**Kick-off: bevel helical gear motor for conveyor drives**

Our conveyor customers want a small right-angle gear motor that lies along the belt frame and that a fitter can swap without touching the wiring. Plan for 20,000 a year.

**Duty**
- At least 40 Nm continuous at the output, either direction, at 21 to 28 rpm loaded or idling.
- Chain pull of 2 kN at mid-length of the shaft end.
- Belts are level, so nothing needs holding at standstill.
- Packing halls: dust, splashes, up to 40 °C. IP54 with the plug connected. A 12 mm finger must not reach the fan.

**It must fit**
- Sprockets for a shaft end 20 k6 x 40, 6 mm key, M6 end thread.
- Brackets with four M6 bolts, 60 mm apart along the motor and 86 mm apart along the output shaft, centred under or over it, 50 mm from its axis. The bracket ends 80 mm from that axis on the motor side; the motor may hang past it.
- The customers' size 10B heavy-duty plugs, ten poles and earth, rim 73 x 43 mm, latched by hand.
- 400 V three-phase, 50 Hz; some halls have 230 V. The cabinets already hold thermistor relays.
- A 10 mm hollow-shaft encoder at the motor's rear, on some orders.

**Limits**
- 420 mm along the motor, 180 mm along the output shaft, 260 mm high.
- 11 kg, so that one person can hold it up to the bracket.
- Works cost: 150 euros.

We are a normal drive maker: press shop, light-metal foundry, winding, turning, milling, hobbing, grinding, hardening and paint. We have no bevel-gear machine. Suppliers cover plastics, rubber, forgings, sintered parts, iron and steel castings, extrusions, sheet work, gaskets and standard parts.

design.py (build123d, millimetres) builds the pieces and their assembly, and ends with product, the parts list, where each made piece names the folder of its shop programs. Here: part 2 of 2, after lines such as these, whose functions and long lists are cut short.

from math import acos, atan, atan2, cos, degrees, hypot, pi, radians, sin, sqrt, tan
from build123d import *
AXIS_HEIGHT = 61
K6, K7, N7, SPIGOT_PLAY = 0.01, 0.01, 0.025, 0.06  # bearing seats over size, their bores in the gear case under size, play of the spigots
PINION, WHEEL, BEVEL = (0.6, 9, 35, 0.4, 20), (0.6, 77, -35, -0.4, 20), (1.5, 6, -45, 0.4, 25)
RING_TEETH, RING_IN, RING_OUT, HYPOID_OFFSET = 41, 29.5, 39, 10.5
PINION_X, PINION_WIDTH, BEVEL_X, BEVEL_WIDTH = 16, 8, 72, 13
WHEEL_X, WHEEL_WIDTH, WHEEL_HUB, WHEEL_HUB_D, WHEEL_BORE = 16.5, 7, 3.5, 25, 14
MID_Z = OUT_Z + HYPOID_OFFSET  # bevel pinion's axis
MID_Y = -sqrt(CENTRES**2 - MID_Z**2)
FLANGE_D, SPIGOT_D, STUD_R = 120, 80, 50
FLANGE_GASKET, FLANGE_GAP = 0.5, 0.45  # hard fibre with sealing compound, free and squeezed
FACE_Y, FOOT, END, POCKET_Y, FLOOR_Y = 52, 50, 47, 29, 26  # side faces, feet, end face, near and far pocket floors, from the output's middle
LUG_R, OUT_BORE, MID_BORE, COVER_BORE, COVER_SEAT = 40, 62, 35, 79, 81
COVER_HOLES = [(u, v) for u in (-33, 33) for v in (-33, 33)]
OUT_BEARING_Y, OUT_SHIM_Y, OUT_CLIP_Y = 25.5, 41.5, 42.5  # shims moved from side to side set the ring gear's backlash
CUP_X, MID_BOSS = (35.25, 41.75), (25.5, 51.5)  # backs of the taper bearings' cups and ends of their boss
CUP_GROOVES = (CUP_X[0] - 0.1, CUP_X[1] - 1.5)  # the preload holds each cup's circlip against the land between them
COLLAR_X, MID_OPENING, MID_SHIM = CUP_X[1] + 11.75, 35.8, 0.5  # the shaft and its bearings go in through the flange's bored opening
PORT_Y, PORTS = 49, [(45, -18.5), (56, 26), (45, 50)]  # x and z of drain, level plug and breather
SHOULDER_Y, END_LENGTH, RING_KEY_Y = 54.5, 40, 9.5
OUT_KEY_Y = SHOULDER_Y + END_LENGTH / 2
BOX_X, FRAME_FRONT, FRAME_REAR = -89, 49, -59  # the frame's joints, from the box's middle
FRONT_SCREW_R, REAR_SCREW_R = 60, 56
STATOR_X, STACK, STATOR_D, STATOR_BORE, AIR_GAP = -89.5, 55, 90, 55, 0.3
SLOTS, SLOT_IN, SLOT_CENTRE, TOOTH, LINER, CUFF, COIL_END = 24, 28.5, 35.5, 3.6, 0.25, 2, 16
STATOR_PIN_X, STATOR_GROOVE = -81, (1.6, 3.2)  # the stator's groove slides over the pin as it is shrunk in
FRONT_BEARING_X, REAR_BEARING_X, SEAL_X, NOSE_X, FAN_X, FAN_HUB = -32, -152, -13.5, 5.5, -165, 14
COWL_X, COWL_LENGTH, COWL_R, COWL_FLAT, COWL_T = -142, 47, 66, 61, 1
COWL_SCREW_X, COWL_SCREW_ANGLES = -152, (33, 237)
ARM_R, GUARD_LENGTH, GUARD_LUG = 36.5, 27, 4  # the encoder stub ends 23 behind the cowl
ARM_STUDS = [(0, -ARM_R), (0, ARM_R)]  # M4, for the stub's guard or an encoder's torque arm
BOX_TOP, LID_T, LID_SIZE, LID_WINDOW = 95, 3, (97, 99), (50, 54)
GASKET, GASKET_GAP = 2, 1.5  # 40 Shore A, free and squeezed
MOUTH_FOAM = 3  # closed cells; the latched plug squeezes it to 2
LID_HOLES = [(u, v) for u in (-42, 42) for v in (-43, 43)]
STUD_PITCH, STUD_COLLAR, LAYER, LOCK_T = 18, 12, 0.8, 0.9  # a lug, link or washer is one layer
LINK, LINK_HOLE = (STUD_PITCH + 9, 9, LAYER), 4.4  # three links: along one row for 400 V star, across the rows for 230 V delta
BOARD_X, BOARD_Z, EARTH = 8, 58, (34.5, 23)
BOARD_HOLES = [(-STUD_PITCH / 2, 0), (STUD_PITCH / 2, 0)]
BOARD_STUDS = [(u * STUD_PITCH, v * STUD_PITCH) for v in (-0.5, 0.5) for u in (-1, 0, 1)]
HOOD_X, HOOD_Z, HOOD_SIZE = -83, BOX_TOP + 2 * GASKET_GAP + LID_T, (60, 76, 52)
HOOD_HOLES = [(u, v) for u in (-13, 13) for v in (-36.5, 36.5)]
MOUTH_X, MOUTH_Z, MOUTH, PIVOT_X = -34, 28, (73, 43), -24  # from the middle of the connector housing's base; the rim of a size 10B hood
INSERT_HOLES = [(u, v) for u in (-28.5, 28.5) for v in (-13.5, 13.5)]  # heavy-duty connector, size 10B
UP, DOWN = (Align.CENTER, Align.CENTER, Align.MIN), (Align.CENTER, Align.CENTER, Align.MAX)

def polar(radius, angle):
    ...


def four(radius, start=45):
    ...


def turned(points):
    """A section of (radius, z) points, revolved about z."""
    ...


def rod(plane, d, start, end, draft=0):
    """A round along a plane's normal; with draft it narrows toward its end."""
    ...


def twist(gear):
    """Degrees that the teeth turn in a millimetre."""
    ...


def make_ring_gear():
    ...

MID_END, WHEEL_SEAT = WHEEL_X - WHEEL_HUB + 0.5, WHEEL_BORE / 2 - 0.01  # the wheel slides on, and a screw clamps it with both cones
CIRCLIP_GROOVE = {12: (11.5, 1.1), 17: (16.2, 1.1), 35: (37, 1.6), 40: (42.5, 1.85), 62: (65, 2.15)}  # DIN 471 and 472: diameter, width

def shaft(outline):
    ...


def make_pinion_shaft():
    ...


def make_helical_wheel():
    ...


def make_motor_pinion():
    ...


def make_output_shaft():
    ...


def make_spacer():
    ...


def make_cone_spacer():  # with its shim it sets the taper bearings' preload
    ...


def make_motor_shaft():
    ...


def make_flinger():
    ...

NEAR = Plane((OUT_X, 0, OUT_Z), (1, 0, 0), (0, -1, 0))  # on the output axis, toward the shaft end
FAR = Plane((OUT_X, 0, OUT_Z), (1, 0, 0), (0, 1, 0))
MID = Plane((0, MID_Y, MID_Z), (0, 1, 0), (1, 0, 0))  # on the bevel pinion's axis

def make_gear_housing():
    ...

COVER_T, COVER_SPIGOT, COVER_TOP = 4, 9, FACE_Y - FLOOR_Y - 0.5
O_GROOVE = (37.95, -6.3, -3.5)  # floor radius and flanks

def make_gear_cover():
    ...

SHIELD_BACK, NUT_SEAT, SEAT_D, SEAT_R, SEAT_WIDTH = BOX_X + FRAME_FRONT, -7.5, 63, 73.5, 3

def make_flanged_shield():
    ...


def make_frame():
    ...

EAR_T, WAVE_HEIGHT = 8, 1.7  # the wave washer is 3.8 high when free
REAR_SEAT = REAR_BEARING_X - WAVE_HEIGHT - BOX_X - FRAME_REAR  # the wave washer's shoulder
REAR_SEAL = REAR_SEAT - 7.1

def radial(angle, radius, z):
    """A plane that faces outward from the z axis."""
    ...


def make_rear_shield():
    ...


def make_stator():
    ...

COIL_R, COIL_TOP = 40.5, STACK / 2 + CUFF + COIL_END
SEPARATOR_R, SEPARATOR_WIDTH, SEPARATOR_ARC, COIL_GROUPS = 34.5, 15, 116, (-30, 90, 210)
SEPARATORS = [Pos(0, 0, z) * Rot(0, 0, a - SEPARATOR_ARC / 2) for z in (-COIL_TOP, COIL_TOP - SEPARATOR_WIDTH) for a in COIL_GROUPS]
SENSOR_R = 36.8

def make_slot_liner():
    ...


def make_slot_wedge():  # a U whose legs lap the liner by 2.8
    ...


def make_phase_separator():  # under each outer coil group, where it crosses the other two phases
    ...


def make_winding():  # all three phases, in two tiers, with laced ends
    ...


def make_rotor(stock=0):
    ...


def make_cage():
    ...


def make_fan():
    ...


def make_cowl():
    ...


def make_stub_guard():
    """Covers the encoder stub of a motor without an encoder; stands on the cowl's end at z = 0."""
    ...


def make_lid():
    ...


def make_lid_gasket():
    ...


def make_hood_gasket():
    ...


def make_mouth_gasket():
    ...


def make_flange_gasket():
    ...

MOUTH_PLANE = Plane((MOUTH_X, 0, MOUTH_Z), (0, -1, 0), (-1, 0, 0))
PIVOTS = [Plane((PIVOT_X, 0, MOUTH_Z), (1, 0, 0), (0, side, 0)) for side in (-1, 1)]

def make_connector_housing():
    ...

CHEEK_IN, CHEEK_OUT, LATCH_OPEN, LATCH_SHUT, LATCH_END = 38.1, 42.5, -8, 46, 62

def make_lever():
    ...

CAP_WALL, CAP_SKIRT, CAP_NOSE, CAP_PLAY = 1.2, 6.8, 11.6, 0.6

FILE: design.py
def make_cap():
    with BuildPart() as cap:
        for grow, mode in ((CAP_WALL, Mode.ADD), (0, Mode.SUBTRACT)):
            with BuildSketch(Plane.XY.offset(-CAP_SKIRT)):
                RectangleRounded(MOUTH[0] + CAP_PLAY + 2 * grow, MOUTH[1] + CAP_PLAY + 2 * grow, 4 + grow)
            extrude(amount=CAP_SKIRT + grow, taper=1.5, mode=mode)
            with BuildSketch():
                RectangleRounded(65 + 2 * grow, 35 + 2 * grow, 2 + grow)
            extrude(amount=CAP_NOSE - CAP_WALL + grow, taper=2, mode=mode)
            fillet(cap.edges(Select.LAST).group_by(Axis.Z)[-1], 0.8 + grow)
        for pitch in ((MOUTH[0] - 16, MOUTH[1] + 0.8), (MOUTH[0] + 0.8, MOUTH[1] - 16)):  # ribs by the corners spring 0.3 onto the mouth
            with GridLocations(*pitch, 2, 2):
                add(shaft([(0.3, -CAP_SKIRT), (0.7, 0.9 - CAP_SKIRT), (0.8, 0.5)]))
    return cap.part


def make_terminal_link():
    with BuildPart() as link:
        with BuildSketch():
            SlotOverall(*LINK[:2])
            with GridLocations(STUD_PITCH, 0, 2, 1):
                Circle(LINK_HOLE / 2, mode=Mode.SUBTRACT)
        extrude(amount=LINK[2])
    return link.part


# ---------------------------------------------------------------- bought parts

def make_ring(bore, outside, width):
    return turned([(bore / 2, 0), (outside / 2, 0), (outside / 2, width), (bore / 2, width)])


def make_ball_bearing(bore, outside, width):
    """Inner and outer ring."""
    race = bore + 0.32 * (outside - bore)
    return make_ring(bore, race, width), make_ring(race + 0.5, outside, width)


def make_floating_bearing():
    """6202: the inner ring with its balls, which alone hold the sliding outer ring against the wave washer."""
    with BuildPart() as inner:
        add(make_ring(15, 21.4, 11))
        with Locations((0, 0, 5.5)), PolarLocations(12.6, 8):
            Sphere(3)
    with BuildPart() as outer:
        add(turned([(11, 0), (17.5, 0), (17.5, 11), (11, 11), (11, 10), (14.5, 10), (14.5, 1), (11, 1)]))
        with Locations((0, 0, 5.5)):
            Torus(12.6, 3.02, mode=Mode.SUBTRACT)
    return inner.part, outer.part


def make_taper_bearing():
    """30202: cone with rollers, and cup, whose back lies on z = 0."""
    with BuildPart() as cone:
        add(turned([(7.5, 0.75), (10.1, 0.75), (10.1, 2.2), (9.6, 2.2), (10.8, 9.7), (12.4, 9.7), (12.4, 11.75), (8.1, 11.75), (7.5, 11.15)]))
        with PolarLocations(12.5, 14), Locations(Location((0, 0, 5.9), (0, 11, 0))):
            Cone(2.2, 2.47, 7.5)
    return cone.part, turned([(13.57, 0), (17.5, 0), (17.5, 10), (15.9, 10)])


def make_seal(d, outside, dimples=0):
    """DIN 3760 lip seal, 7 wide, its air side on z = 0."""
    r, rim = d / 2, outside / 2
    with BuildPart() as seal:
        add(turned([(rim - 0.5, 0), (rim, 0.7), (rim, 6.3), (rim - 0.5, 7), (rim - 1.7, 7), (rim - 1.7, 2), (r + 2.1, 2), (r + 2.5, 6), (r + 1.6, 6.6),
                    (r, 5), (r + 1.4, 2), (r + 1.5, 0)]))
        for radius in (rim - 4.5, r + 5) if dimples else ():
            with PolarLocations(radius, dimples):
                Cylinder(0.8, 1, mode=Mode.SUBTRACT)
    return seal.part


def make_circlip(d):
    """DIN 471 or 472, as it sits in its groove."""
    thick, wide, lug, hole, gap = {12: (1, 1.8, 3.3, 1.7, 3.3), 17: (1, 2.3, 3.8, 1.7, 3.3), 35: (1.5, 3.4, 5.4, 2.5, 6.8),
                                   40: (1.75, 3.9, 5.8, 2.5, 7), 62: (2, 5.5, 7.3, 2.5, 8.1)}[d]
    seat = CIRCLIP_GROOVE[d][0] / 2
    way = 1 if seat < d / 2 else -1
    eyes = [polar(seat + way * lug / 2, -90 + side * degrees((gap + lug) / (2 * seat + way * lug))) for side in (1, -1)]
    with BuildPart() as clip:
        add(make_ring(*sorted((2 * seat, 2 * (seat + way * wide))), thick))
        with Locations(eyes):
            Cylinder(lug / 2 - 0.05, thick, align=UP)
            Hole(hole / 2)
        Box(gap, 50, 5, align=(Align.CENTER, Align.MAX, Align.CENTER), mode=Mode.SUBTRACT)
    return clip.part


def make_wave_washer(bore, outside, thickness, waves, fitted):
    lift = lambda a: (fitted - thickness) * (1 + cos(radians(waves * a))) / 2
    edges = [Edge.make_spline([Vector(*polar(d / 2, a), lift(a)) for a in range(0, 360, 10)], periodic=True) for d in (bore, outside)]
    with BuildPart() as washer:
        extrude(Face.make_surface_from_curves(*edges), amount=thickness, dir=(0, 0, 1))
    return washer.part


def make_lock_washer():
    with BuildPart() as washer:
        add(make_ring(4.1, 7.6, LOCK_T))
        Box(0.4, 5, 2, align=(Align.CENTER, Align.MAX, Align.CENTER), mode=Mode.SUBTRACT)
    return washer.part


def make_spring_pin(length):
    with BuildPart() as pin:
        add(turned([(0.9, -length), (1.2, -length), (1.5, 0.6 - length), (1.5, -0.6), (1.2, 0), (0.9, 0)]))
        Box(0.36, 2, length, align=(Align.CENTER, Align.MAX, Align.MAX), mode=Mode.SUBTRACT)
    return pin.part


def make_key(width, height, length):
    with BuildPart() as key:
        with BuildSketch():
            SlotOverall(length, width)
        extrude(amount=height)
        chamfer(key.edges().filter_by(Plane.XY), 0.25)
    return key.part


def make_screw(kind, d, length):
    """Socket cap, pan or hexagon head screw."""
    across, high = {("socket", 6): (10, 6), ("socket", 5): (8.5, 5), ("pan", 5): (9.5, 3.7), ("pan", 4): (8, 3.1), ("pan", 3): (5.6, 2.4),
                    ("hexagon", 4): (7, 2.8)}[kind, d]
    with BuildPart() as screw:
        with BuildSketch():
            RegularPolygon(across / 2, 6, major_radius=False) if kind == "hexagon" else Circle(across / 2)
        extrude(amount=high)
        if kind != "hexagon":
            fillet(screw.edges().sort_by(Axis.Z)[-1], 0.55 * high if kind == "pan" else 0.5)
            with BuildSketch(Plane.XY.offset(high)):
                if kind == "socket":
                    RegularPolygon(0.4 * d, 6, major_radius=False)
                else:
                    Rectangle(0.9 * d, 0.2 * d)
                    Rectangle(0.2 * d, 0.9 * d)
            extrude(amount=-0.55 * high, mode=Mode.SUBTRACT)
        add(shaft([(0.38 * d, -length), (d / 2, 0.12 * d - length), (d / 2, 0)]))
    return screw.part


def make_nut(d, across, high, flange=0):
    with BuildPart() as nut:
        with BuildSketch():
            RegularPolygon(across / 2, 6, major_radius=False)
        extrude(amount=high)
        if flange:
            add(shaft([(flange / 2, 0), (flange / 2, 1.1), (across / 2 - 0.1, 2)]))
        Hole(d / 2)
    return nut.part


def make_oil_plug(breather=False):
    """M10 x 1: a DIN 908 plug, or a breather valve."""
    with BuildPart() as plug:
        add(shaft([(4.3, -8), (5, -7.3), (5, 0), (7, 0), (7, 3)]))
        with BuildSketch(Plane.XY.offset(3)):
            RegularPolygon(6 if breather else 2.5, 6, major_radius=False)
        extrude(amount=4 if breather else -5, mode=Mode.ADD if breather else Mode.SUBTRACT)
        if breather:
            add(shaft([(2.5, 7), (2.5, 8), (4.5, 8), (4.5, 10), (3.5, 11)]))
    return plug.part


def make_terminal_board():
    with BuildPart() as board:
        with BuildSketch():
            RectangleRounded(50, 32, 3)
        extrude(amount=9)
        with Locations([(*p, 9) for p in BOARD_HOLES]):  # sunk heads keep clear of the links
            CounterBoreHole(2.25, 4.25, 4)
        add([rod(Plane((u, v, 0)), 4, 3, 9) for u, v in BOARD_STUDS], mode=Mode.SUBTRACT)
    return board.part


PINS, EARTH_TAB = [(-7 * k, v) for v in (-6, 6) for k in range(-2, 3)], -27.5


def make_contact_pin():
    return shaft([(1.25, -18), (1.25, -14), (2, -14), (2, -3), (1.25, -3), (1.25, 11), (0.6, 12)])


def make_insert():
    """Pin insert, size 10B: the fixing plate lies on z = 0, the shroud stands above it."""
    pin = make_contact_pin()
    with BuildPart() as insert:
        with BuildSketch():
            RectangleRounded(64, 34, 1)
            with Locations(INSERT_HOLES):
                Circle(1.7, mode=Mode.SUBTRACT)
        extrude(amount=1.5)
        Box(50, 34, 18, align=DOWN)
        Box(50, 33, 13, align=UP)
        with Locations((EARTH_TAB, 0)):
            Box(5, 10, 18, align=DOWN)
        with Locations((0, 0, 1.5)):
            Box(46, 29, 12, align=UP, mode=Mode.SUBTRACT)
        with Locations(PINS):
            add(pin, mode=Mode.SUBTRACT)
    return insert.part


def make_thermistors():
    """Three beads in series on one lead, each buried in the coil end of one phase before it is varnished."""
    with BuildPart() as chain:
        with BuildSketch(Plane.XZ.rotated((0, 0, COIL_GROUPS[0]))), Locations((SENSOR_R, -0.6)):
            Rectangle(1.2, 1.2)
        revolve(axis=Axis.Z, revolution_arc=240)
        with Locations([(*polar(SENSOR_R, a), -1.2) for a in COIL_GROUPS]):
            Cylinder(1.2, 10, align=UP)
    return chain.part


if __name__ == "__main__":
    base = Pos(0, 0, AXIS_HEIGHT)
    flip = Rot(180, 0, 0)
    axial = lambda x: base * Plane.YZ.offset(x).location
    mid = lambda x: base * MID.offset(x).location
    near = lambda y: base * NEAR.offset(y).location
    far = lambda y: base * FAR.offset(y).location
    keyed = lambda d, depth: Plane((d / 2 - depth, 0, 0), (0, 0, 1), (1, 0, 0)).location
    ports = [base * Plane((x, PORT_Y, z), (1, 0, 0), (0, 1, 0)).location for x, z in PORTS]
    box, hood = base * Pos(BOX_X, 0, 0), base * Pos(HOOD_X, 0, HOOD_Z)
    board, mouth = box * Pos(BOARD_X, 0, BOARD_Z + 2), hood * MOUTH_PLANE.location
    stator = axial(STATOR_X) * Rot(0, 0, 180 / SLOTS)
    slots = [stator * Rot(0, 0, 360 * k / SLOTS) for k in range(SLOTS)]
    rear_x, half_turn = BOX_X + FRAME_REAR, Rot(0, 0, 180)
    line = degrees(atan2(MID_Z, MID_Y))  # the pinion is turned so that a gap meets the wheel's tooth on the line of centres
    mesh = Rot(0, 0, (line + (line + 180) * WHEEL[1] / PINION[1] + 180 / PINION[1] - twist(PINION) * (WHEEL_X - PINION_X)) % (360 / PINION[1]))

    out_inner, out_outer = make_ball_bearing(30, OUT_BORE, 16)
    front_inner, front_outer = make_ball_bearing(17, 40, 12)
    rear_inner, rear_outer = make_floating_bearing()
    cone, cup = make_taper_bearing()
    clip35, clip62, oil_plug = make_circlip(35), make_circlip(62), make_oil_plug()
    liner, wedge, separator = make_slot_liner(), make_slot_wedge(), make_phase_separator()
    shield_screw, cover_screw, lid_screw = make_screw("socket", 5, 16), make_screw("socket", 5, 12), make_screw("pan", 5, 12)
    box_screw, insert_screw, cowl_screw = make_screw("pan", 4, 12), make_screw("pan", 3, 8), make_screw("hexagon", 4, 8)
    stud, flange_nut, terminal_nut = shaft([(2.4, -25), (3, -24.4), (3, 0)]), make_nut(6, 10, 6, 14.2), make_nut(4, 7, 3.2)
    terminal, pin = shaft([(2, 3), (2, 9), (4, 9), (4, STUD_COLLAR), (2, STUD_COLLAR), (2, 21)]), make_contact_pin()
    hole_plug, pivot = shaft([(2.5, -6), (3, -5), (3, 0), (6, 0), (6, 0.8), (5.3, 1.4)]), shaft([(2, 0), (2.5, 0.5), (2.5, 11.5), (2, 12)])
    cowl_end = axial(COWL_X - COWL_LENGTH)
    cowl_stud = shaft([(2.8, -0.7), (2.8, 0), (2 + K6 / 2, 0), (2 + K6 / 2, COWL_T), (2, COWL_T), (2, 9.4), (1.6, 10)])
    copper_ring, out_shim, friction_washer = make_ring(10.2, 13.5, 1), make_ring(50, 61.8, 1), make_wave_washer(5.3, 10, 0.2, 2, 0.9)
    link, link_washer, lock_washer = make_terminal_link(), make_ring(4.3, 9, LAYER), make_lock_washer()
    layer = lambda k, n: board * Pos(*BOARD_STUDS[k], STUD_COLLAR + n * LAYER)
    stack_tops = [layer(k, 2 if k < 3 else 4) for k in range(6)]

    assembly = Compound(children=[
        base * make_gear_housing(),  # Gear housing-1
        far(FLOOR_Y) * make_gear_cover(),  # Gear cover-1
        far(FLOOR_Y + (O_GROOVE[1] + O_GROOVE[2]) / 2) * Torus(38.5, 1),  # O-ring-1
        *[far(FLOOR_Y + COVER_T) * Pos(p) * cover_screw for p in COVER_HOLES],  # Cover screw, thread lock
        near(0) * half_turn * make_output_shaft(),  # Output shaft-1
        near(0) * half_turn * make_ring_gear(),  # Ring gear-1
        near(-OUT_BEARING_Y) * make_spacer(),  # Spacer-1
        near(OUT_KEY_Y) * half_turn * keyed(20, 3.5) * make_key(6, 6, 32),  # Output key-1
        near(-RING_KEY_Y) * half_turn * keyed(30, 4) * make_key(8, 7, 20),  # Ring gear key-1
        *[side(OUT_BEARING_Y) * out_inner for side in (near, far)],  # Output bearing inner
        *[side(OUT_BEARING_Y) * out_outer for side in (near, far)],  # Output bearing outer
        *[side(OUT_SHIM_Y) * out_shim for side in (near, far)],  # Output shim
        *[side(OUT_CLIP_Y) * clip62 for side in (near, far)],  # Circlip 62
        near(FACE_Y - 0.5) * flip * make_seal(30, OUT_BORE, 12),  # Output seal-1
        far(FLOOR_Y + COVER_TOP) * turned([(0, 0), (0, -2), (29, -2), (29, -7), (30.5, -7), (31, -6), (31, 0)]),  # Closing cap-1
        *[near(FACE_Y) * Pos(p) * hole_plug for p in four(LUG_R, 0)],  # Hole plug
        *[port * copper_ring for port in ports],  # Sealing ring
        *[port * Pos(0, 0, 1) * oil_plug for port in ports[:2]],  # Oil plug
        ports[2] * Pos(0, 0, 1) * make_oil_plug(breather=True),  # Breather-1
        mid(0) * make_pinion_shaft(),  # Bevel pinion shaft-1
        mid(WHEEL_X) * make_helical_wheel(),  # Helical wheel-1
        *[place * cone for place in (mid(CUP_X[0]) * flip, mid(CUP_X[1]))],  # Taper bearing cone
        *[place * cup for place in (mid(CUP_X[0]) * flip, mid(CUP_X[1]))],  # Taper bearing cup
        *[mid(x) * clip35 for x in (CUP_X[0], CUP_GROOVES[1])],  # Circlip 35
        mid(CUP_X[0] - 0.75) * make_ring(15.06, 21, MID_SHIM),  # Pinion shim-1
        mid(CUP_X[1] + 0.75) * flip * make_cone_spacer(),  # Cone spacer-1
        mid(MID_END + 5) * keyed(WHEEL_BORE, 3) * make_key(5, 5, 10),  # Wheel key-1
        mid(WHEEL_X - WHEEL_HUB) * flip * make_ring(6.4, 17, 3),  # Wheel washer-1
        mid(WHEEL_X - WHEEL_HUB - 3) * flip * make_screw("socket", 6, 16),  # Wheel screw, thread lock-1
        axial(FAN_X - FAN_HUB - 1) * make_circlip(12),  # Circlip 12-1
        axial(FAN_X - FAN_HUB / 2) * mesh * keyed(12, 2.5) * make_key(4, 4, 10),  # Small key-1
        axial(0) * mesh * make_motor_pinion(),  # Motor pinion-1
        axial(0) * mesh * make_motor_shaft(),  # Motor shaft-1
        axial(-5.2) * make_flinger(),  # Oil flinger-1
        axial(-(FLANGE_GAP + FLANGE_GASKET) / 2) * make_flange_gasket(),  # Flange gasket-1
        axial(0) * make_flanged_shield(),  # Flanged shield-1
        *[axial(-16.5) * Pos(p) * flip * stud for p in four(STUD_R, 0)],  # Stud
        *[axial(NUT_SEAT) * Pos(p) * flip * flange_nut for p in four(STUD_R, 0)],  # Flange nut
        axial(SEAL_X) * make_seal(16, 30),  # Front seal-1
        axial(FRONT_BEARING_X) * front_inner,  # Front bearing inner-1
        axial(FRONT_BEARING_X) * front_outer,  # Front bearing outer-1
        axial(FRONT_BEARING_X - 1.75) * make_circlip(40),  # Circlip 40-1
        axial(FRONT_BEARING_X + 12) * make_circlip(17),  # Circlip 17-1
        box * make_frame(),  # Frame-1
        stator * make_stator(),  # Stator stack-1
        base * Pos(STATOR_PIN_X, 0, STATOR_D / 2 - STATOR_GROOVE[0]) * flip * make_spring_pin(10),  # Stator pin-1
        *[place * liner for place in slots],  # Slot liner
        *[place * wedge for place in slots],  # Slot wedge
        stator * make_winding(),  # Winding-1
        *[stator * place * separator for place in SEPARATORS],  # Phase separator
        stator * Pos(0, 0, -COIL_TOP) * make_thermistors(),  # Thermistors-1
        axial(STATOR_X) * make_rotor(),  # Rotor stack-1
        axial(STATOR_X) * make_cage(),  # Rotor cage-1
        axial(rear_x) * make_rear_shield(),  # Rear shield-1
        *[axial(SHIELD_BACK - 7.5) * Pos(p) * flip * shield_screw for p in four(FRONT_SCREW_R)],  # Shield screw, thread lock
        *[axial(rear_x - EAR_T) * Pos(p) * flip * shield_screw for p in four(REAR_SCREW_R)],  # Shield screw, thread lock
        axial(REAR_BEARING_X) * rear_inner,  # Rear bearing inner-1
        axial(REAR_BEARING_X) * rear_outer,  # Rear bearing outer-1
        axial(rear_x + REAR_SEAT) * make_wave_washer(29, 34.6, 0.4, 3, WAVE_HEIGHT),  # Wave washer-1
        axial(rear_x + REAR_SEAL) * make_seal(15, 26),  # Rear seal-1
        axial(FAN_X) * mesh * make_fan(),  # Fan-1
        axial(COWL_X) * make_cowl(),  # Cowl-1
        *[cowl_end * Pos(*p, COWL_T) * flip * cowl_stud for p in ARM_STUDS],  # Cowl stud
        cowl_end * make_stub_guard(),  # Stub guard-1
        *[cowl_end * Pos(*p, -GUARD_LUG) * flip * terminal_nut for p in ARM_STUDS],  # Guard nut, thread lock
        *[axial(0) * radial(a, COWL_R, COWL_SCREW_X).location * cowl_screw for a in COWL_SCREW_ANGLES],  # Cowl screw, thread lock
        board * make_terminal_board(),  # Terminal board-1
        *[board * Pos(p) * terminal for p in BOARD_STUDS],  # Terminal stud
        *[board * Pos(*p, 5) * box_screw for p in BOARD_HOLES],  # Board screw, thread lock
        *[layer(k, n) * Pos(STUD_PITCH / 2, 0) * link for k, n in ((3, 1), (3, 2), (4, 3))],  # Terminal link
        *[layer(k, n) * link_washer for k, n in ((5, 1), (5, 2), (3, 3))],  # Link washer
        *[top * lock_washer for top in [*stack_tops, box * Pos(*EARTH, BOARD_Z + 2 + LAYER)]],  # Lock washer
        *[top * Pos(0, 0, LOCK_T) * terminal_nut for top in stack_tops],  # Terminal nut
        box * Pos(*EARTH, BOARD_Z + 2 + LAYER + LOCK_T) * make_screw("pan", 4, 8),  # Earth screw-1
        box * Pos(0, 0, BOX_TOP + (GASKET_GAP - GASKET) / 2) * make_lid_gasket(),  # Lid gasket-1
        box * Pos(0, 0, BOX_TOP + GASKET_GAP) * make_lid(),  # Lid-1
        *[box * Pos(*p, BOX_TOP + GASKET_GAP + LID_T) * lid_screw for p in LID_HOLES],  # Lid screw, thread lock
        hood * Pos(0, 0, -(GASKET_GAP + GASKET) / 2) * make_hood_gasket(),  # Connector gasket-1
        hood * make_connector_housing(),  # Connector housing-1
        *[hood * Pos(*p, -GASKET_GAP - LID_T) * flip * lock_washer for p in HOOD_HOLES],  # Lock washer
        *[hood * Pos(*p, -GASKET_GAP - LID_T - LOCK_T) * flip * box_screw for p in HOOD_HOLES],  # Connector screw
        mouth * make_insert(),  # Pin insert-1
        *[mouth * Pos(p) * pin for p in PINS],  # Contact pin
        *[mouth * Pos(*p, 1.5) * insert_screw for p in INSERT_HOLES],  # Insert screw
        mouth * make_mouth_gasket(),  # Mouth gasket-1
        mouth * Pos(0, 0, MOUTH_FOAM) * make_cap(),  # Protective cap-1
        hood * Pos(PIVOT_X, 0, MOUTH_Z) * make_lever(),  # Latch lever-1
        *[hood * p.offset(CHEEK_OUT - 11.5).location * pivot for p in PIVOTS],  # Pivot pin
        *[hood * p.offset(CHEEK_IN - 0.6).location * friction_washer for p in PIVOTS],  # Friction washer
    ])

    PAINT = "#687178 paint"
    made = {"Gear housing": ("aluminium A356", PAINT), "Gear cover": ("aluminium A380", PAINT), "Flanged shield": ("aluminium A380", PAINT),
            "Frame": ("aluminium A380", PAINT), "Rear shield": ("aluminium A380", "aluminium"), "Connector housing": ("aluminium A380", PAINT),
            "Output shaft": ("steel C45", "ground steel"), "Motor shaft": ("steel C45", "ground steel"),
            **dict.fromkeys(("Spacer", "Cone spacer"), ("free-cutting steel 11SMnPb30", "steel")),
            **dict.fromkeys(("Ring gear", "Bevel pinion shaft", "Helical wheel", "Motor pinion"), ("case-hardening steel 16MnCr5", "steel")),
            **dict.fromkeys(("Stator stack", "Rotor stack"), ("electrical steel M400-50A", "steel")),
            "Rotor cage": ("aluminium A380", "aluminium"),
            "Winding": ("copper winding", "copper"),
            **dict.fromkeys(("Slot liner", "Slot wedge", "Phase separator"), ("aramid paper", "white plastic")),
            "Oil flinger": ("steel DC01", "steel"), "Cowl": ("steel DC01", PAINT), "Lid": ("aluminium 5052-H32", PAINT), "Terminal link": ("brass C260", "brass"),
            "Fan": ("PA6-GF30", "black plastic"), "Stub guard": ("PA6-GF30", "black plastic"), "Latch lever": ("PA6-GF30", "#687178 plastic"), "Protective cap": ("LDPE", "#a9adad plastic"),
            **dict.fromkeys(("Lid gasket", "Connector gasket"), ("rubber NBR", "black rubber")), "Flange gasket": ("vulcanised fibre", "dark grey plastic"),
            "Mouth gasket": ("foam", "black rubber")}
    standard = {"Output bearing inner": "BEARING 6206", "Output bearing outer": "BEARING 6206", "O-ring": "ORING 75x2",
                "Connector screw": "ISO7045 M4x12", "Board screw, thread lock": "ISO7045 M4x12", "Earth screw": "ISO7045 M4x8", "Insert screw": "ISO7045 M3x8",
                "Terminal nut": "ISO4032 M4", "Guard nut, thread lock": "ISO4032 M4", "Link washer": "ISO7089 M4", "Wheel screw, thread lock": "ISO4762 M6x16"}
    painted = {"Cover screw, thread lock": "ISO4762 M5x12", "Shield screw, thread lock": "ISO4762 M5x16", "Lid screw, thread lock": "ISO7045 M5x12",
               "Cowl screw, thread lock": "ISO4017 M4x8", "Stud": "ROD M6x25", "Pivot pin": "ISO2338 5x12"}  # painted once they are fitted
    unit = lambda name, material, finish, **more: {"bought": name, "material": material, "finish": finish, **more}
    thread = lambda male, d, pitch, start, end: [{"male": male, "d": d, "pitch": pitch, "from": [0, 0, start], "to": [0, 0, end]}]
    circlip = lambda name: unit(name, "spring steel", "blackened spring steel")
    key = lambda size: unit(f"parallel key DIN6885 A {size}, steel C45", "steel C45", "bright steel")
    INSERT, BOARD = "heavy-duty pin insert 10B, 10 poles and earth, 500 V 16 A, spring terminals", "motor terminal board 50 x 32, 6 studs M4, 500 V"
    units = {
        **dict.fromkeys(("Taper bearing cone", "Taper bearing cup"), unit("taper roller bearing 30202, 15 x 35 x 11.75", "bearing steel 100Cr6", "ground steel")),
        **dict.fromkeys(("Front bearing inner", "Front bearing outer"), unit("deep groove ball bearing 6203-2RS C3, 17 x 40 x 12", "bearing steel 100Cr6", "ground steel")),
        **dict.fromkeys(("Rear bearing inner", "Rear bearing outer"), unit("deep groove ball bearing 6202-2RS C3, 15 x 35 x 11", "bearing steel 100Cr6", "ground steel")),
        "Output seal": unit("rotary shaft seal 30 x 62 x 7, type A, nbr", "rubber", "#6f7470 rubber"),
        "Front seal": unit("rotary shaft seal 16 x 30 x 7, type A, nbr", "rubber", "black rubber"),
        "Rear seal": unit("rotary shaft seal 15 x 26 x 7, type A, nbr", "rubber", "black rubber"),
        "Closing cap": unit("end cap seal 62 x 7, nbr", "rubber", "#6f7470 rubber"),
        "Circlip 12": circlip("shaft circlip DIN 471 12 x 1, groove 11.5 x 1.1"), "Circlip 17": circlip("shaft circlip DIN 471 17 x 1, groove 16.2 x 1.1"),
        "Circlip 35": circlip("bore circlip DIN 472 35 x 1.5, groove 37 x 1.6"), "Circlip 40": circlip("bore circlip DIN 472 40 x 1.75, groove 42.5 x 1.85"),
        "Circlip 62": circlip("bore circlip DIN 472 62 x 2, groove 65 x 2.15"),
        "Output key": key("6 x 6 x 32"), "Ring gear key": key("8 x 7 x 20"), "Wheel key": key("5 x 5 x 10"), "Small key": key("4 x 4 x 10"),
        "Wheel washer": unit("heavy washer DIN 7349 M6, 6.4 x 17 x 3", "steel", "steel"),
        "Output shim": unit("shim ring 50 x 62 x 1, steel, DIN 988", "steel", "steel"),  # a pack, chosen at assembly
        "Pinion shim": unit("shim ring 15 x 21 x 0.5, steel, DIN 988", "steel", "steel"),  # a pack, gauged for a slight drag
        "Wave washer": unit("wave spring washer for bearing 6202, 34.6 x 29 x 0.4, 60 N", "spring steel", "bright steel", flexible=True),
        "Friction washer": unit("curved spring washer 10 x 5.3 x 0.2, 1.5 high when free, 30 N/mm", "stainless spring steel 301", "bright steel", flexible=True),
        "Stator pin": unit("slotted spring pin ISO 8752 3 x 10, heavy duty, 6.32 kN", "spring steel", "blackened steel"),
        "Lock washer": unit("spring lock washer M4, DIN 127 B, 4.1 x 7.6 x 0.9", "spring steel", "zinc steel"),
        "Flange nut": unit("serrated flange nut M6, class 8, zinc plated, DIN 6923", "steel, class 8", PAINT, threads=thread(False, 6, 1, 0, 6)),
        "Oil plug": unit("screw plug DIN908 M10x1, steel, hexagon socket 5", "mild steel S235", "zinc steel", threads=thread(True, 10, 1, 0, -8)),
        "Breather": unit("breather valve M10x1, 0.2 bar", "brass", "brass", threads=thread(True, 10, 1, 0, -8)),
        "Cowl stud": unit("self-clinching stud M4 x 10, thin head, for 1 mm sheet", "steel", "zinc steel", threads=thread(True, 4, 0.7, COWL_T, 10)),
        "Sealing ring": unit("flat sealing ring DIN 7603 10 x 13.5 x 1, copper, for M10", "copper", "copper"),
        "Hole plug": unit("push-in blanking plug for M6 holes", "LDPE", "#8a9298 plastic"),
        "Thermistors": unit("triple PTC thermistor DIN 44082, 150 C, with leads", "ceramic in epoxy", "blue plastic"),
        "Terminal board": unit(BOARD, "bakelite", "#e4dcc4 plastic"), "Terminal stud": unit(BOARD, "brass", "brass", threads=thread(True, 4, 0.7, STUD_COLLAR, 21)),
        "Pin insert": unit(INSERT, "PC V0", "#b8b8b0 plastic"), "Contact pin": unit(INSERT, "brass", "silver")}

    copies = lambda name, last, first=1: [f"{name}-{k}" for k in range(first, last + 1)]
    bearing = lambda name, k=1: [f"{name} bearing inner-{k}", f"{name} bearing outer-{k}"]
    put = lambda way, travel, *names: {"put": list(names), "from": way, "travel": travel}
    point = lambda place, *p: list((place * Pos(*p)).position)
    FRONT, BACK, NEAR_SIDE, FAR_SIDE, ABOVE, BELOW = [1, 0, 0], [-1, 0, 0], [0, -1, 0], [0, 1, 0], [0, 0, 1], [0, 0, -1]
    KEY_SIDE = point(Plane.YZ.location * mesh, 1)
    # The layshaft stands back while its wheel is laid in, and is then drawn home by its end thread.
    pushed_back = dict.fromkeys(("Bevel pinion shaft-1", "Taper bearing cone-2", "Cone spacer-1", "Pinion shim-1"), [9.5, 0, 0])

    def harness(name, after, wires):
        """Loose wires, each given as net, size, amps, first end, length, points on its way and second end."""
        return {"name": name, "after": after,
                "ends": {f"{net}{k}": end for net, _, _, a, _, _, b in wires for k, end in (("a", a), ("b", b))},
                "runs": [[f"{net}a", length, *via, f"{net}b"] for net, _, _, _, length, via, _ in wires],
                "wires": [[net, f"{net}a.1", f"{net}b.1", size, amps] for net, size, amps, *_ in wires]}

    coil = lambda y: {"on": "Winding-1", "by": "lead", "at": point(axial(-123), y, sqrt(COIL_R**2 - y**2)), "out": ABOVE}
    lug = lambda k, n, angle: {"on": f"Terminal stud-{k + 1}", "by": "ring M4", "at": point(layer(k, n)), "out": [*polar(1, angle), 0], "row": ABOVE}
    contact = lambda k: {"on": f"Contact pin-{k + 1}", "by": "spring", "at": point(mouth, *PINS[k], -18), "out": FRONT}
    stator_leads = [(net, f"0.5 mm2 silicone 600 V {colour}", 0.4, coil(side * (5 + 3.5 * k)), length,
                     [point(board, -41, side * (8 + 4 * k), -3), point(board, -37, side * (19 + 4 * k), 6),
                      point(board, BOARD_STUDS[k][0] - 14, side * (28 + 3 * k), 10)], lug(first + k, 0, side * 115))
                    for side, first, nets in ((-1, 0, ("U1", "V1", "W1")), (1, 3, ("W2", "U2", "V2")))
                    for k, (net, colour, length) in enumerate(zip(nets, ("black", "brown", "grey"), (60, 78, 96)))]
    connector_leads = [(net, f"0.75 mm2 600 V {colour}", 0.4, lug(k, 1, -75), length,
                        [point(board, BOARD_STUDS[k][0] + 8, -34, 22), point(board, 6 + 4 * k, -12 + 5 * k, 33), point(board, 8 + 3 * k, -PINS[k][0], 55)], contact(k))
                       for k, (net, colour, length) in enumerate(zip(("U1", "V1", "W1"), ("black", "brown", "grey"), (115, 120, 125)))]
    connector_leads.append(("PE", "0.75 mm2 600 V green-yellow", 0,
                            {"on": "Earth screw-1", "by": "ring M4", "at": point(box, *EARTH, BOARD_Z + 2), "out": [*polar(1, 125), 0], "row": ABOVE}, 130,
                            [point(board, 8, 40, 14), point(board, 18, 26, 28), point(board, 12, 20, 50)],
                            {"on": "Pin insert-1", "by": "screw", "at": point(mouth, EARTH_TAB, 0, -18), "out": FRONT}))
    stator_leads += [(f"TF{k + 1}", "AWG24 PTFE 600 V blue", 0.01,  # to the tripping relay, which stands with the fuses in the machine's cabinet
                      {"on": "Thermistors-1", "by": "lead", "at": point(axial(STATOR_X - COIL_TOP - 0.8), 3 * k - 1.5, SENSOR_R + 0.6), "out": ABOVE}, 175,
                      [point(board, -47, 3 * k - 1.5, -15), point(board, 3 * k - 45, 4 * k, 20), point(board, -10, 2 + 6 * k, 28),
                       point(board, 14, 7 + 6 * k, 45), point(board, 8, 7 + 7 * k, 72)], contact(8 + k)) for k in range(2)]

    product = {
        "name": "Bevel helical gear motor",
        "yearly": 20000,
        "pieces": {**{name: {"folder": name.lower().replace(" ", "_"), "material": m, "finish": f, "flexible": name == "Protective cap"}
                      for name, (m, f) in made.items()},
                   **{name: {"bought": b} for name, b in standard.items()}, **{name: {"bought": b, "finish": PAINT} for name, b in painted.items()}, **units},
        "bodies": {
            "case": ["Gear housing-1"],
            "rotor": ["Motor shaft-1", "Rotor stack-1", "Rotor cage-1", "Motor pinion-1", "Oil flinger-1", "Front bearing inner-1",
                      "Rear bearing inner-1", "Circlip 17-1", "Fan-1", "Small key-1", "Circlip 12-1"],
            "layshaft": ["Bevel pinion shaft-1", "Helical wheel-1", "Wheel key-1", "Wheel washer-1", "Wheel screw, thread lock-1", "Pinion shim-1",
                         "Cone spacer-1", *copies("Taper bearing cone", 2)],
            "output": ["Output shaft-1", "Ring gear-1", "Spacer-1", "Output key-1", "Ring gear key-1", *copies("Output bearing inner", 2)],
            "lever": ["Latch lever-1"],
            "cap": ["Protective cap-1"]},
        "joins": [  # seals, closing cap, spring pin and the ribbed hole plugs are over size as sold and drawn as fitted
            *[[name, "Motor shaft-1", "press"] for name in ("Rotor stack-1", "Motor pinion-1", "Fan-1", "Oil flinger-1", "Front bearing inner-1", "Rear bearing inner-1")],
            *[[name, "Bevel pinion shaft-1", "press"] for name in copies("Taper bearing cone", 2)],
            *[[name, "Output shaft-1", "press"] for name in ("Ring gear-1", "Output key-1", *copies("Output bearing inner", 2))],
            *[[name, "Gear housing-1", "press"] for name in ("Output seal-1", "Output bearing outer-1", *copies("Taper bearing cup", 2), *copies("Hole plug", 4))],
            *[[name, "Connector housing-1", "glue"] for name in copies("Pivot pin", 2)],
            *[[f"Circlip {clip}", f"{seat}-1", "snap"] for clip, seat in [("12-1", "Motor shaft"), ("17-1", "Motor shaft"), ("35-1", "Gear housing"),
              ("35-2", "Gear housing"), ("40-1", "Flanged shield"), ("62-1", "Gear housing"), ("62-2", "Gear cover")]],  # sprung in with pliers
            *[[name, "Gear housing-1", "glue"] for name in copies("Stud", 4)],  # thread lock
            *[[name, "Cowl-1", "press"] for name in copies("Cowl stud", 2)],
            ["Output bearing outer-2", "Gear cover-1", "press"],
            ["Closing cap-1", "Gear cover-1", "press"], ["Front seal-1", "Flanged shield-1", "press"], ["Rear seal-1", "Rear shield-1", "press"],
            ["Stator stack-1", "Frame-1", "press"], ["Rotor cage-1", "Rotor stack-1", "overmould"],  # shrunk in and die cast in
            ["Stator pin-1", "Frame-1", "press"], ["Mouth gasket-1", "Connector housing-1", "glue"], ["Lid gasket-1", "Lid-1", "glue"],
            *[[name, "Winding-1", "glue"] for name in ("Thermistors-1", *copies("Slot liner", SLOTS), *copies("Slot wedge", SLOTS),
                                                       *copies("Phase separator", 6))],  # varnish
            *[[name, "Stator stack-1", "glue"] for name in copies("Slot liner", SLOTS)]],  # varnish
        "joints": [
            {"name": "motor", "type": "hinge", "on": "case", "moves": "rotor", "at": point(axial(0)), "axis": FRONT},
            {"name": "layshaft", "type": "hinge", "on": "case", "moves": "layshaft", "at": point(mid(CUP_X[0])), "axis": FRONT},
            {"name": "output", "type": "hinge", "on": "case", "moves": "output", "at": point(near(0)), "axis": NEAR_SIDE},
            {"name": "cap", "type": "slide", "on": "case", "moves": "cap", "at": point(mouth), "axis": BACK, "range": [0, 40], "loose": True},
            {"name": "latch", "type": "hinge", "on": "case", "moves": "lever", "at": point(hood, PIVOT_X, 0, MOUTH_Z), "axis": NEAR_SIDE, "range": [LATCH_OPEN, LATCH_END],
             "after": {"cap": 40}, "holds_by": ["Friction washer-1", "Latch lever-1"]}],  # a plug's studs stop and hold it at LATCH_SHUT
        "stops": [{"joint": "latch", "at": at, "between": ["Latch lever-1", name]} for at, name in ((LATCH_OPEN, "Connector housing-1"), (LATCH_END, "Pin insert-1"))],
        "couples": [{"follows": "layshaft", "drive": "motor", "ratio": -PINION[1] / WHEEL[1], "between": ["Helical wheel-1", "Motor pinion-1"]},
                    {"follows": "output", "drive": "layshaft", "ratio": -BEVEL[1] / RING_TEETH, "between": ["Ring gear-1", "Bevel pinion shaft-1"]}],
        "order": [
            {"put": ["Gear housing-1"]},
            {"group": "layshaft", "steps": [
                {"put": ["Bevel pinion shaft-1"]}, *[put(BACK, 50, name) for name in ("Taper bearing cone-2", "Cone spacer-1", "Pinion shim-1", "Taper bearing cup-2")]]},
            put(BACK, 100, "@layshaft"),  # the cups slide into the housing at 90 C
            *[put(BACK, 60, name) for name in ("Circlip 35-2", "Circlip 35-1", "Taper bearing cup-1")],
            {**put(BACK, 60, "Taper bearing cone-1"), "aside": pushed_back},
            {"put": ["Helical wheel-1"], "path": [[-1, 0, 0], [0, -MID_Y, 8 - MID_Z], [-50, 0, 0]], "aside": pushed_back},
            *[put(BACK, 40, name) for name in ("Wheel key-1", "Wheel washer-1", "Wheel screw, thread lock-1")],
            {"group": "output", "steps": [
                {"put": ["Output shaft-1"]}, put(BACK, 20, "Ring gear key-1"), put(FAR_SIDE, 60, "Ring gear-1"), put(FAR_SIDE, 40, "Spacer-1"),
                put(FAR_SIDE, 40, *bearing("Output", 2))]},
            put(FAR_SIDE, 160, "@output"), put(NEAR_SIDE, 80, *bearing("Output")), put(NEAR_SIDE, 60, "Output shim-1"), put(NEAR_SIDE, 60, "Circlip 62-1"),
            {"group": "cover", "steps": [{"put": ["Gear cover-1"]}, put(NEAR_SIDE, 20, "O-ring-1")]},
            put(FAR_SIDE, 50, "@cover"), put(FAR_SIDE, 50, *copies("Cover screw, thread lock", 4)),
            put(FAR_SIDE, 30, "Output shim-2"), put(FAR_SIDE, 30, "Circlip 62-2"), put(FAR_SIDE, 30, "Closing cap-1"),
            put(NEAR_SIDE, 60, "Output seal-1", *copies("Hole plug", 4)), put(BACK, 20, "Output key-1"),
            put(BACK, 30, *copies("Stud", 4)), put(BACK, 40, "Flange gasket-1"),
            {"group": "motor", "steps": [
                {"put": ["Flanged shield-1"]}, put(BACK, 30, *bearing("Front")), put(BACK, 30, "Circlip 40-1"),
                {"group": "rotor", "steps": [
                    {"put": ["Rotor stack-1"]}, put(FRONT, 70, "Rotor cage-1"),  # cast in place
                    put(FRONT, 160, "Motor shaft-1"), put(BACK, 80, *bearing("Rear"))]},
                put(BACK, 60, "@rotor"), put(FRONT, 40, "Circlip 17-1"),
                {"group": "stator", "steps": [
                    {"put": ["Stator stack-1"]}, put(FRONT, 70, *copies("Slot liner", SLOTS)),
                    put(FRONT, 70, *copies("Slot wedge", SLOTS)), {"put": ["Winding-1"], "in_place": "wound"},  # drawn in together
                    put(BACK, 20, *copies("Phase separator", 3), "Thermistors-1"), put(FRONT, 20, *copies("Phase separator", 6, 4)),
                    {"group": "frame", "steps": [{"put": ["Frame-1"]}, put(ABOVE, 60, "Stator pin-1")]}, put(BACK, 120, "@frame")]},
                put(BACK, 190, "@stator"),
                *[{"put": [f"Shield screw, thread lock-{k}"], "path": [[-20, 0, 0], [0, u, 0]]} for k, (u, _) in enumerate(four(40), 1)],
                {"group": "rear shield", "steps": [{"put": ["Rear shield-1"]}, put(FRONT, 30, "Rear seal-1"), put(FRONT, 30, "Wave washer-1")]},
                put(BACK, 80, "@rear shield"), put(BACK, 30, *copies("Shield screw, thread lock", 8, 5)), put(KEY_SIDE, 20, "Small key-1"),
                put(BACK, 60, "Fan-1"), put(BACK, 40, "Circlip 12-1"),
                {"group": "cowl", "steps": [{"put": ["Cowl-1"]}, put(FRONT, 60, *copies("Cowl stud", 2))]}, put(BACK, 80, "@cowl"),
                *[put([0, *polar(1, a)], 20, f"Cowl screw, thread lock-{k}") for k, a in enumerate(COWL_SCREW_ANGLES, 1)],
                put(BACK, 40, "Stub guard-1"), put(BACK, 20, *copies("Guard nut, thread lock", 2)),
                put(FRONT, 30, "Front seal-1"), put(FRONT, 30, "Oil flinger-1"), put(FRONT, 30, "Motor pinion-1")]},
            put(BACK, 70, "@motor"),  # the rotor turns as its helical pinion enters the wheel
            *[{"put": [f"Flange nut-{k}"], "path": [[-10, 0, 0], [0, u, v]]} for k, (u, v) in enumerate(four(30, 0), 1)],
            put(ABOVE, 50, "Terminal board-1", *copies("Terminal stud", 6)), put(ABOVE, 50, *copies("Board screw, thread lock", 2)),
            *[put(ABOVE, 50, f"Terminal link-{k}", f"Link washer-{k}") for k in (1, 2, 3)],
            put(ABOVE, 50, *copies("Lock washer", 7)), put(ABOVE, 50, *copies("Terminal nut", 6), "Earth screw-1"),
            {"group": "connector", "steps": [
                {"put": ["Connector housing-1"]}, put(BELOW, 20, "Connector gasket-1"), put(BELOW, 20, "Lid-1"), put(BELOW, 20, "Lid gasket-1"),
                put(BELOW, 20, *copies("Lock washer", 11, 8)), put(BELOW, 20, *copies("Connector screw", 4))]},
            put(ABOVE, 40, "@connector"), put(ABOVE, 70, *copies("Lid screw, thread lock", 4)),
            put(BACK, 40, "Pin insert-1", *copies("Contact pin", 10)), put(BACK, 30, *copies("Insert screw", 4)), put(BACK, 30, "Mouth gasket-1"),
            put(ABOVE, 50, "Latch lever-1"), put(BACK, 30, *copies("Friction washer", 2)),
            put(NEAR_SIDE, 30, "Pivot pin-1"), put(FAR_SIDE, 30, "Pivot pin-2"), put(BACK, 40, "Protective cap-1"),
            put(FAR_SIDE, 20, *copies("Sealing ring", 3)), put(FAR_SIDE, 20, *copies("Oil plug", 2), "Breather-1")],
        "show": [{"move": {"cap": 40}, "seconds": 0.6}, {"move": {"latch": LATCH_SHUT}, "seconds": 0.6}, {"move": {"latch": 0}, "seconds": 0.5},
                 {"move": {"cap": 0}, "seconds": 0.5}, {"move": {"motor": 10800}, "seconds": 4, "steady": True}],
        "harnesses": [harness("Stator leads", "Board screw, thread lock-1", stator_leads), harness("Connector leads", "Board screw, thread lock-1", connector_leads)],
        "spec": {"volts": 400, "watts": 120, "ip": 54, "rpm": 1380, "size": [373, 156, 230], "grams": 9300,  # watts at the motor's shaft, IP54 with a plug latched
                 "mates": [["Output shaft-1", "keyed shaft 20", point(near(SHOULDER_Y)), NEAR_SIDE]],
                 "work": [{"drive": "motor", "by": "motor", "out": "output", "newtons": 45000, "rated": 830}],
                 "loads": [{"joint": "output", "newton_metres": 45},
                           {"on": "Output shaft-1", "newtons": 2000, "way": BELOW, "at": point(near(OUT_KEY_Y))}]},
        "fills": [{"in": "Gear housing-1", "of": "synthetic gear oil", "litres": 0.4}],  # up to the level plug, 3 over the lowest taper rollers
        "stands": False, "mounted": ["Gear housing-1"],
    }
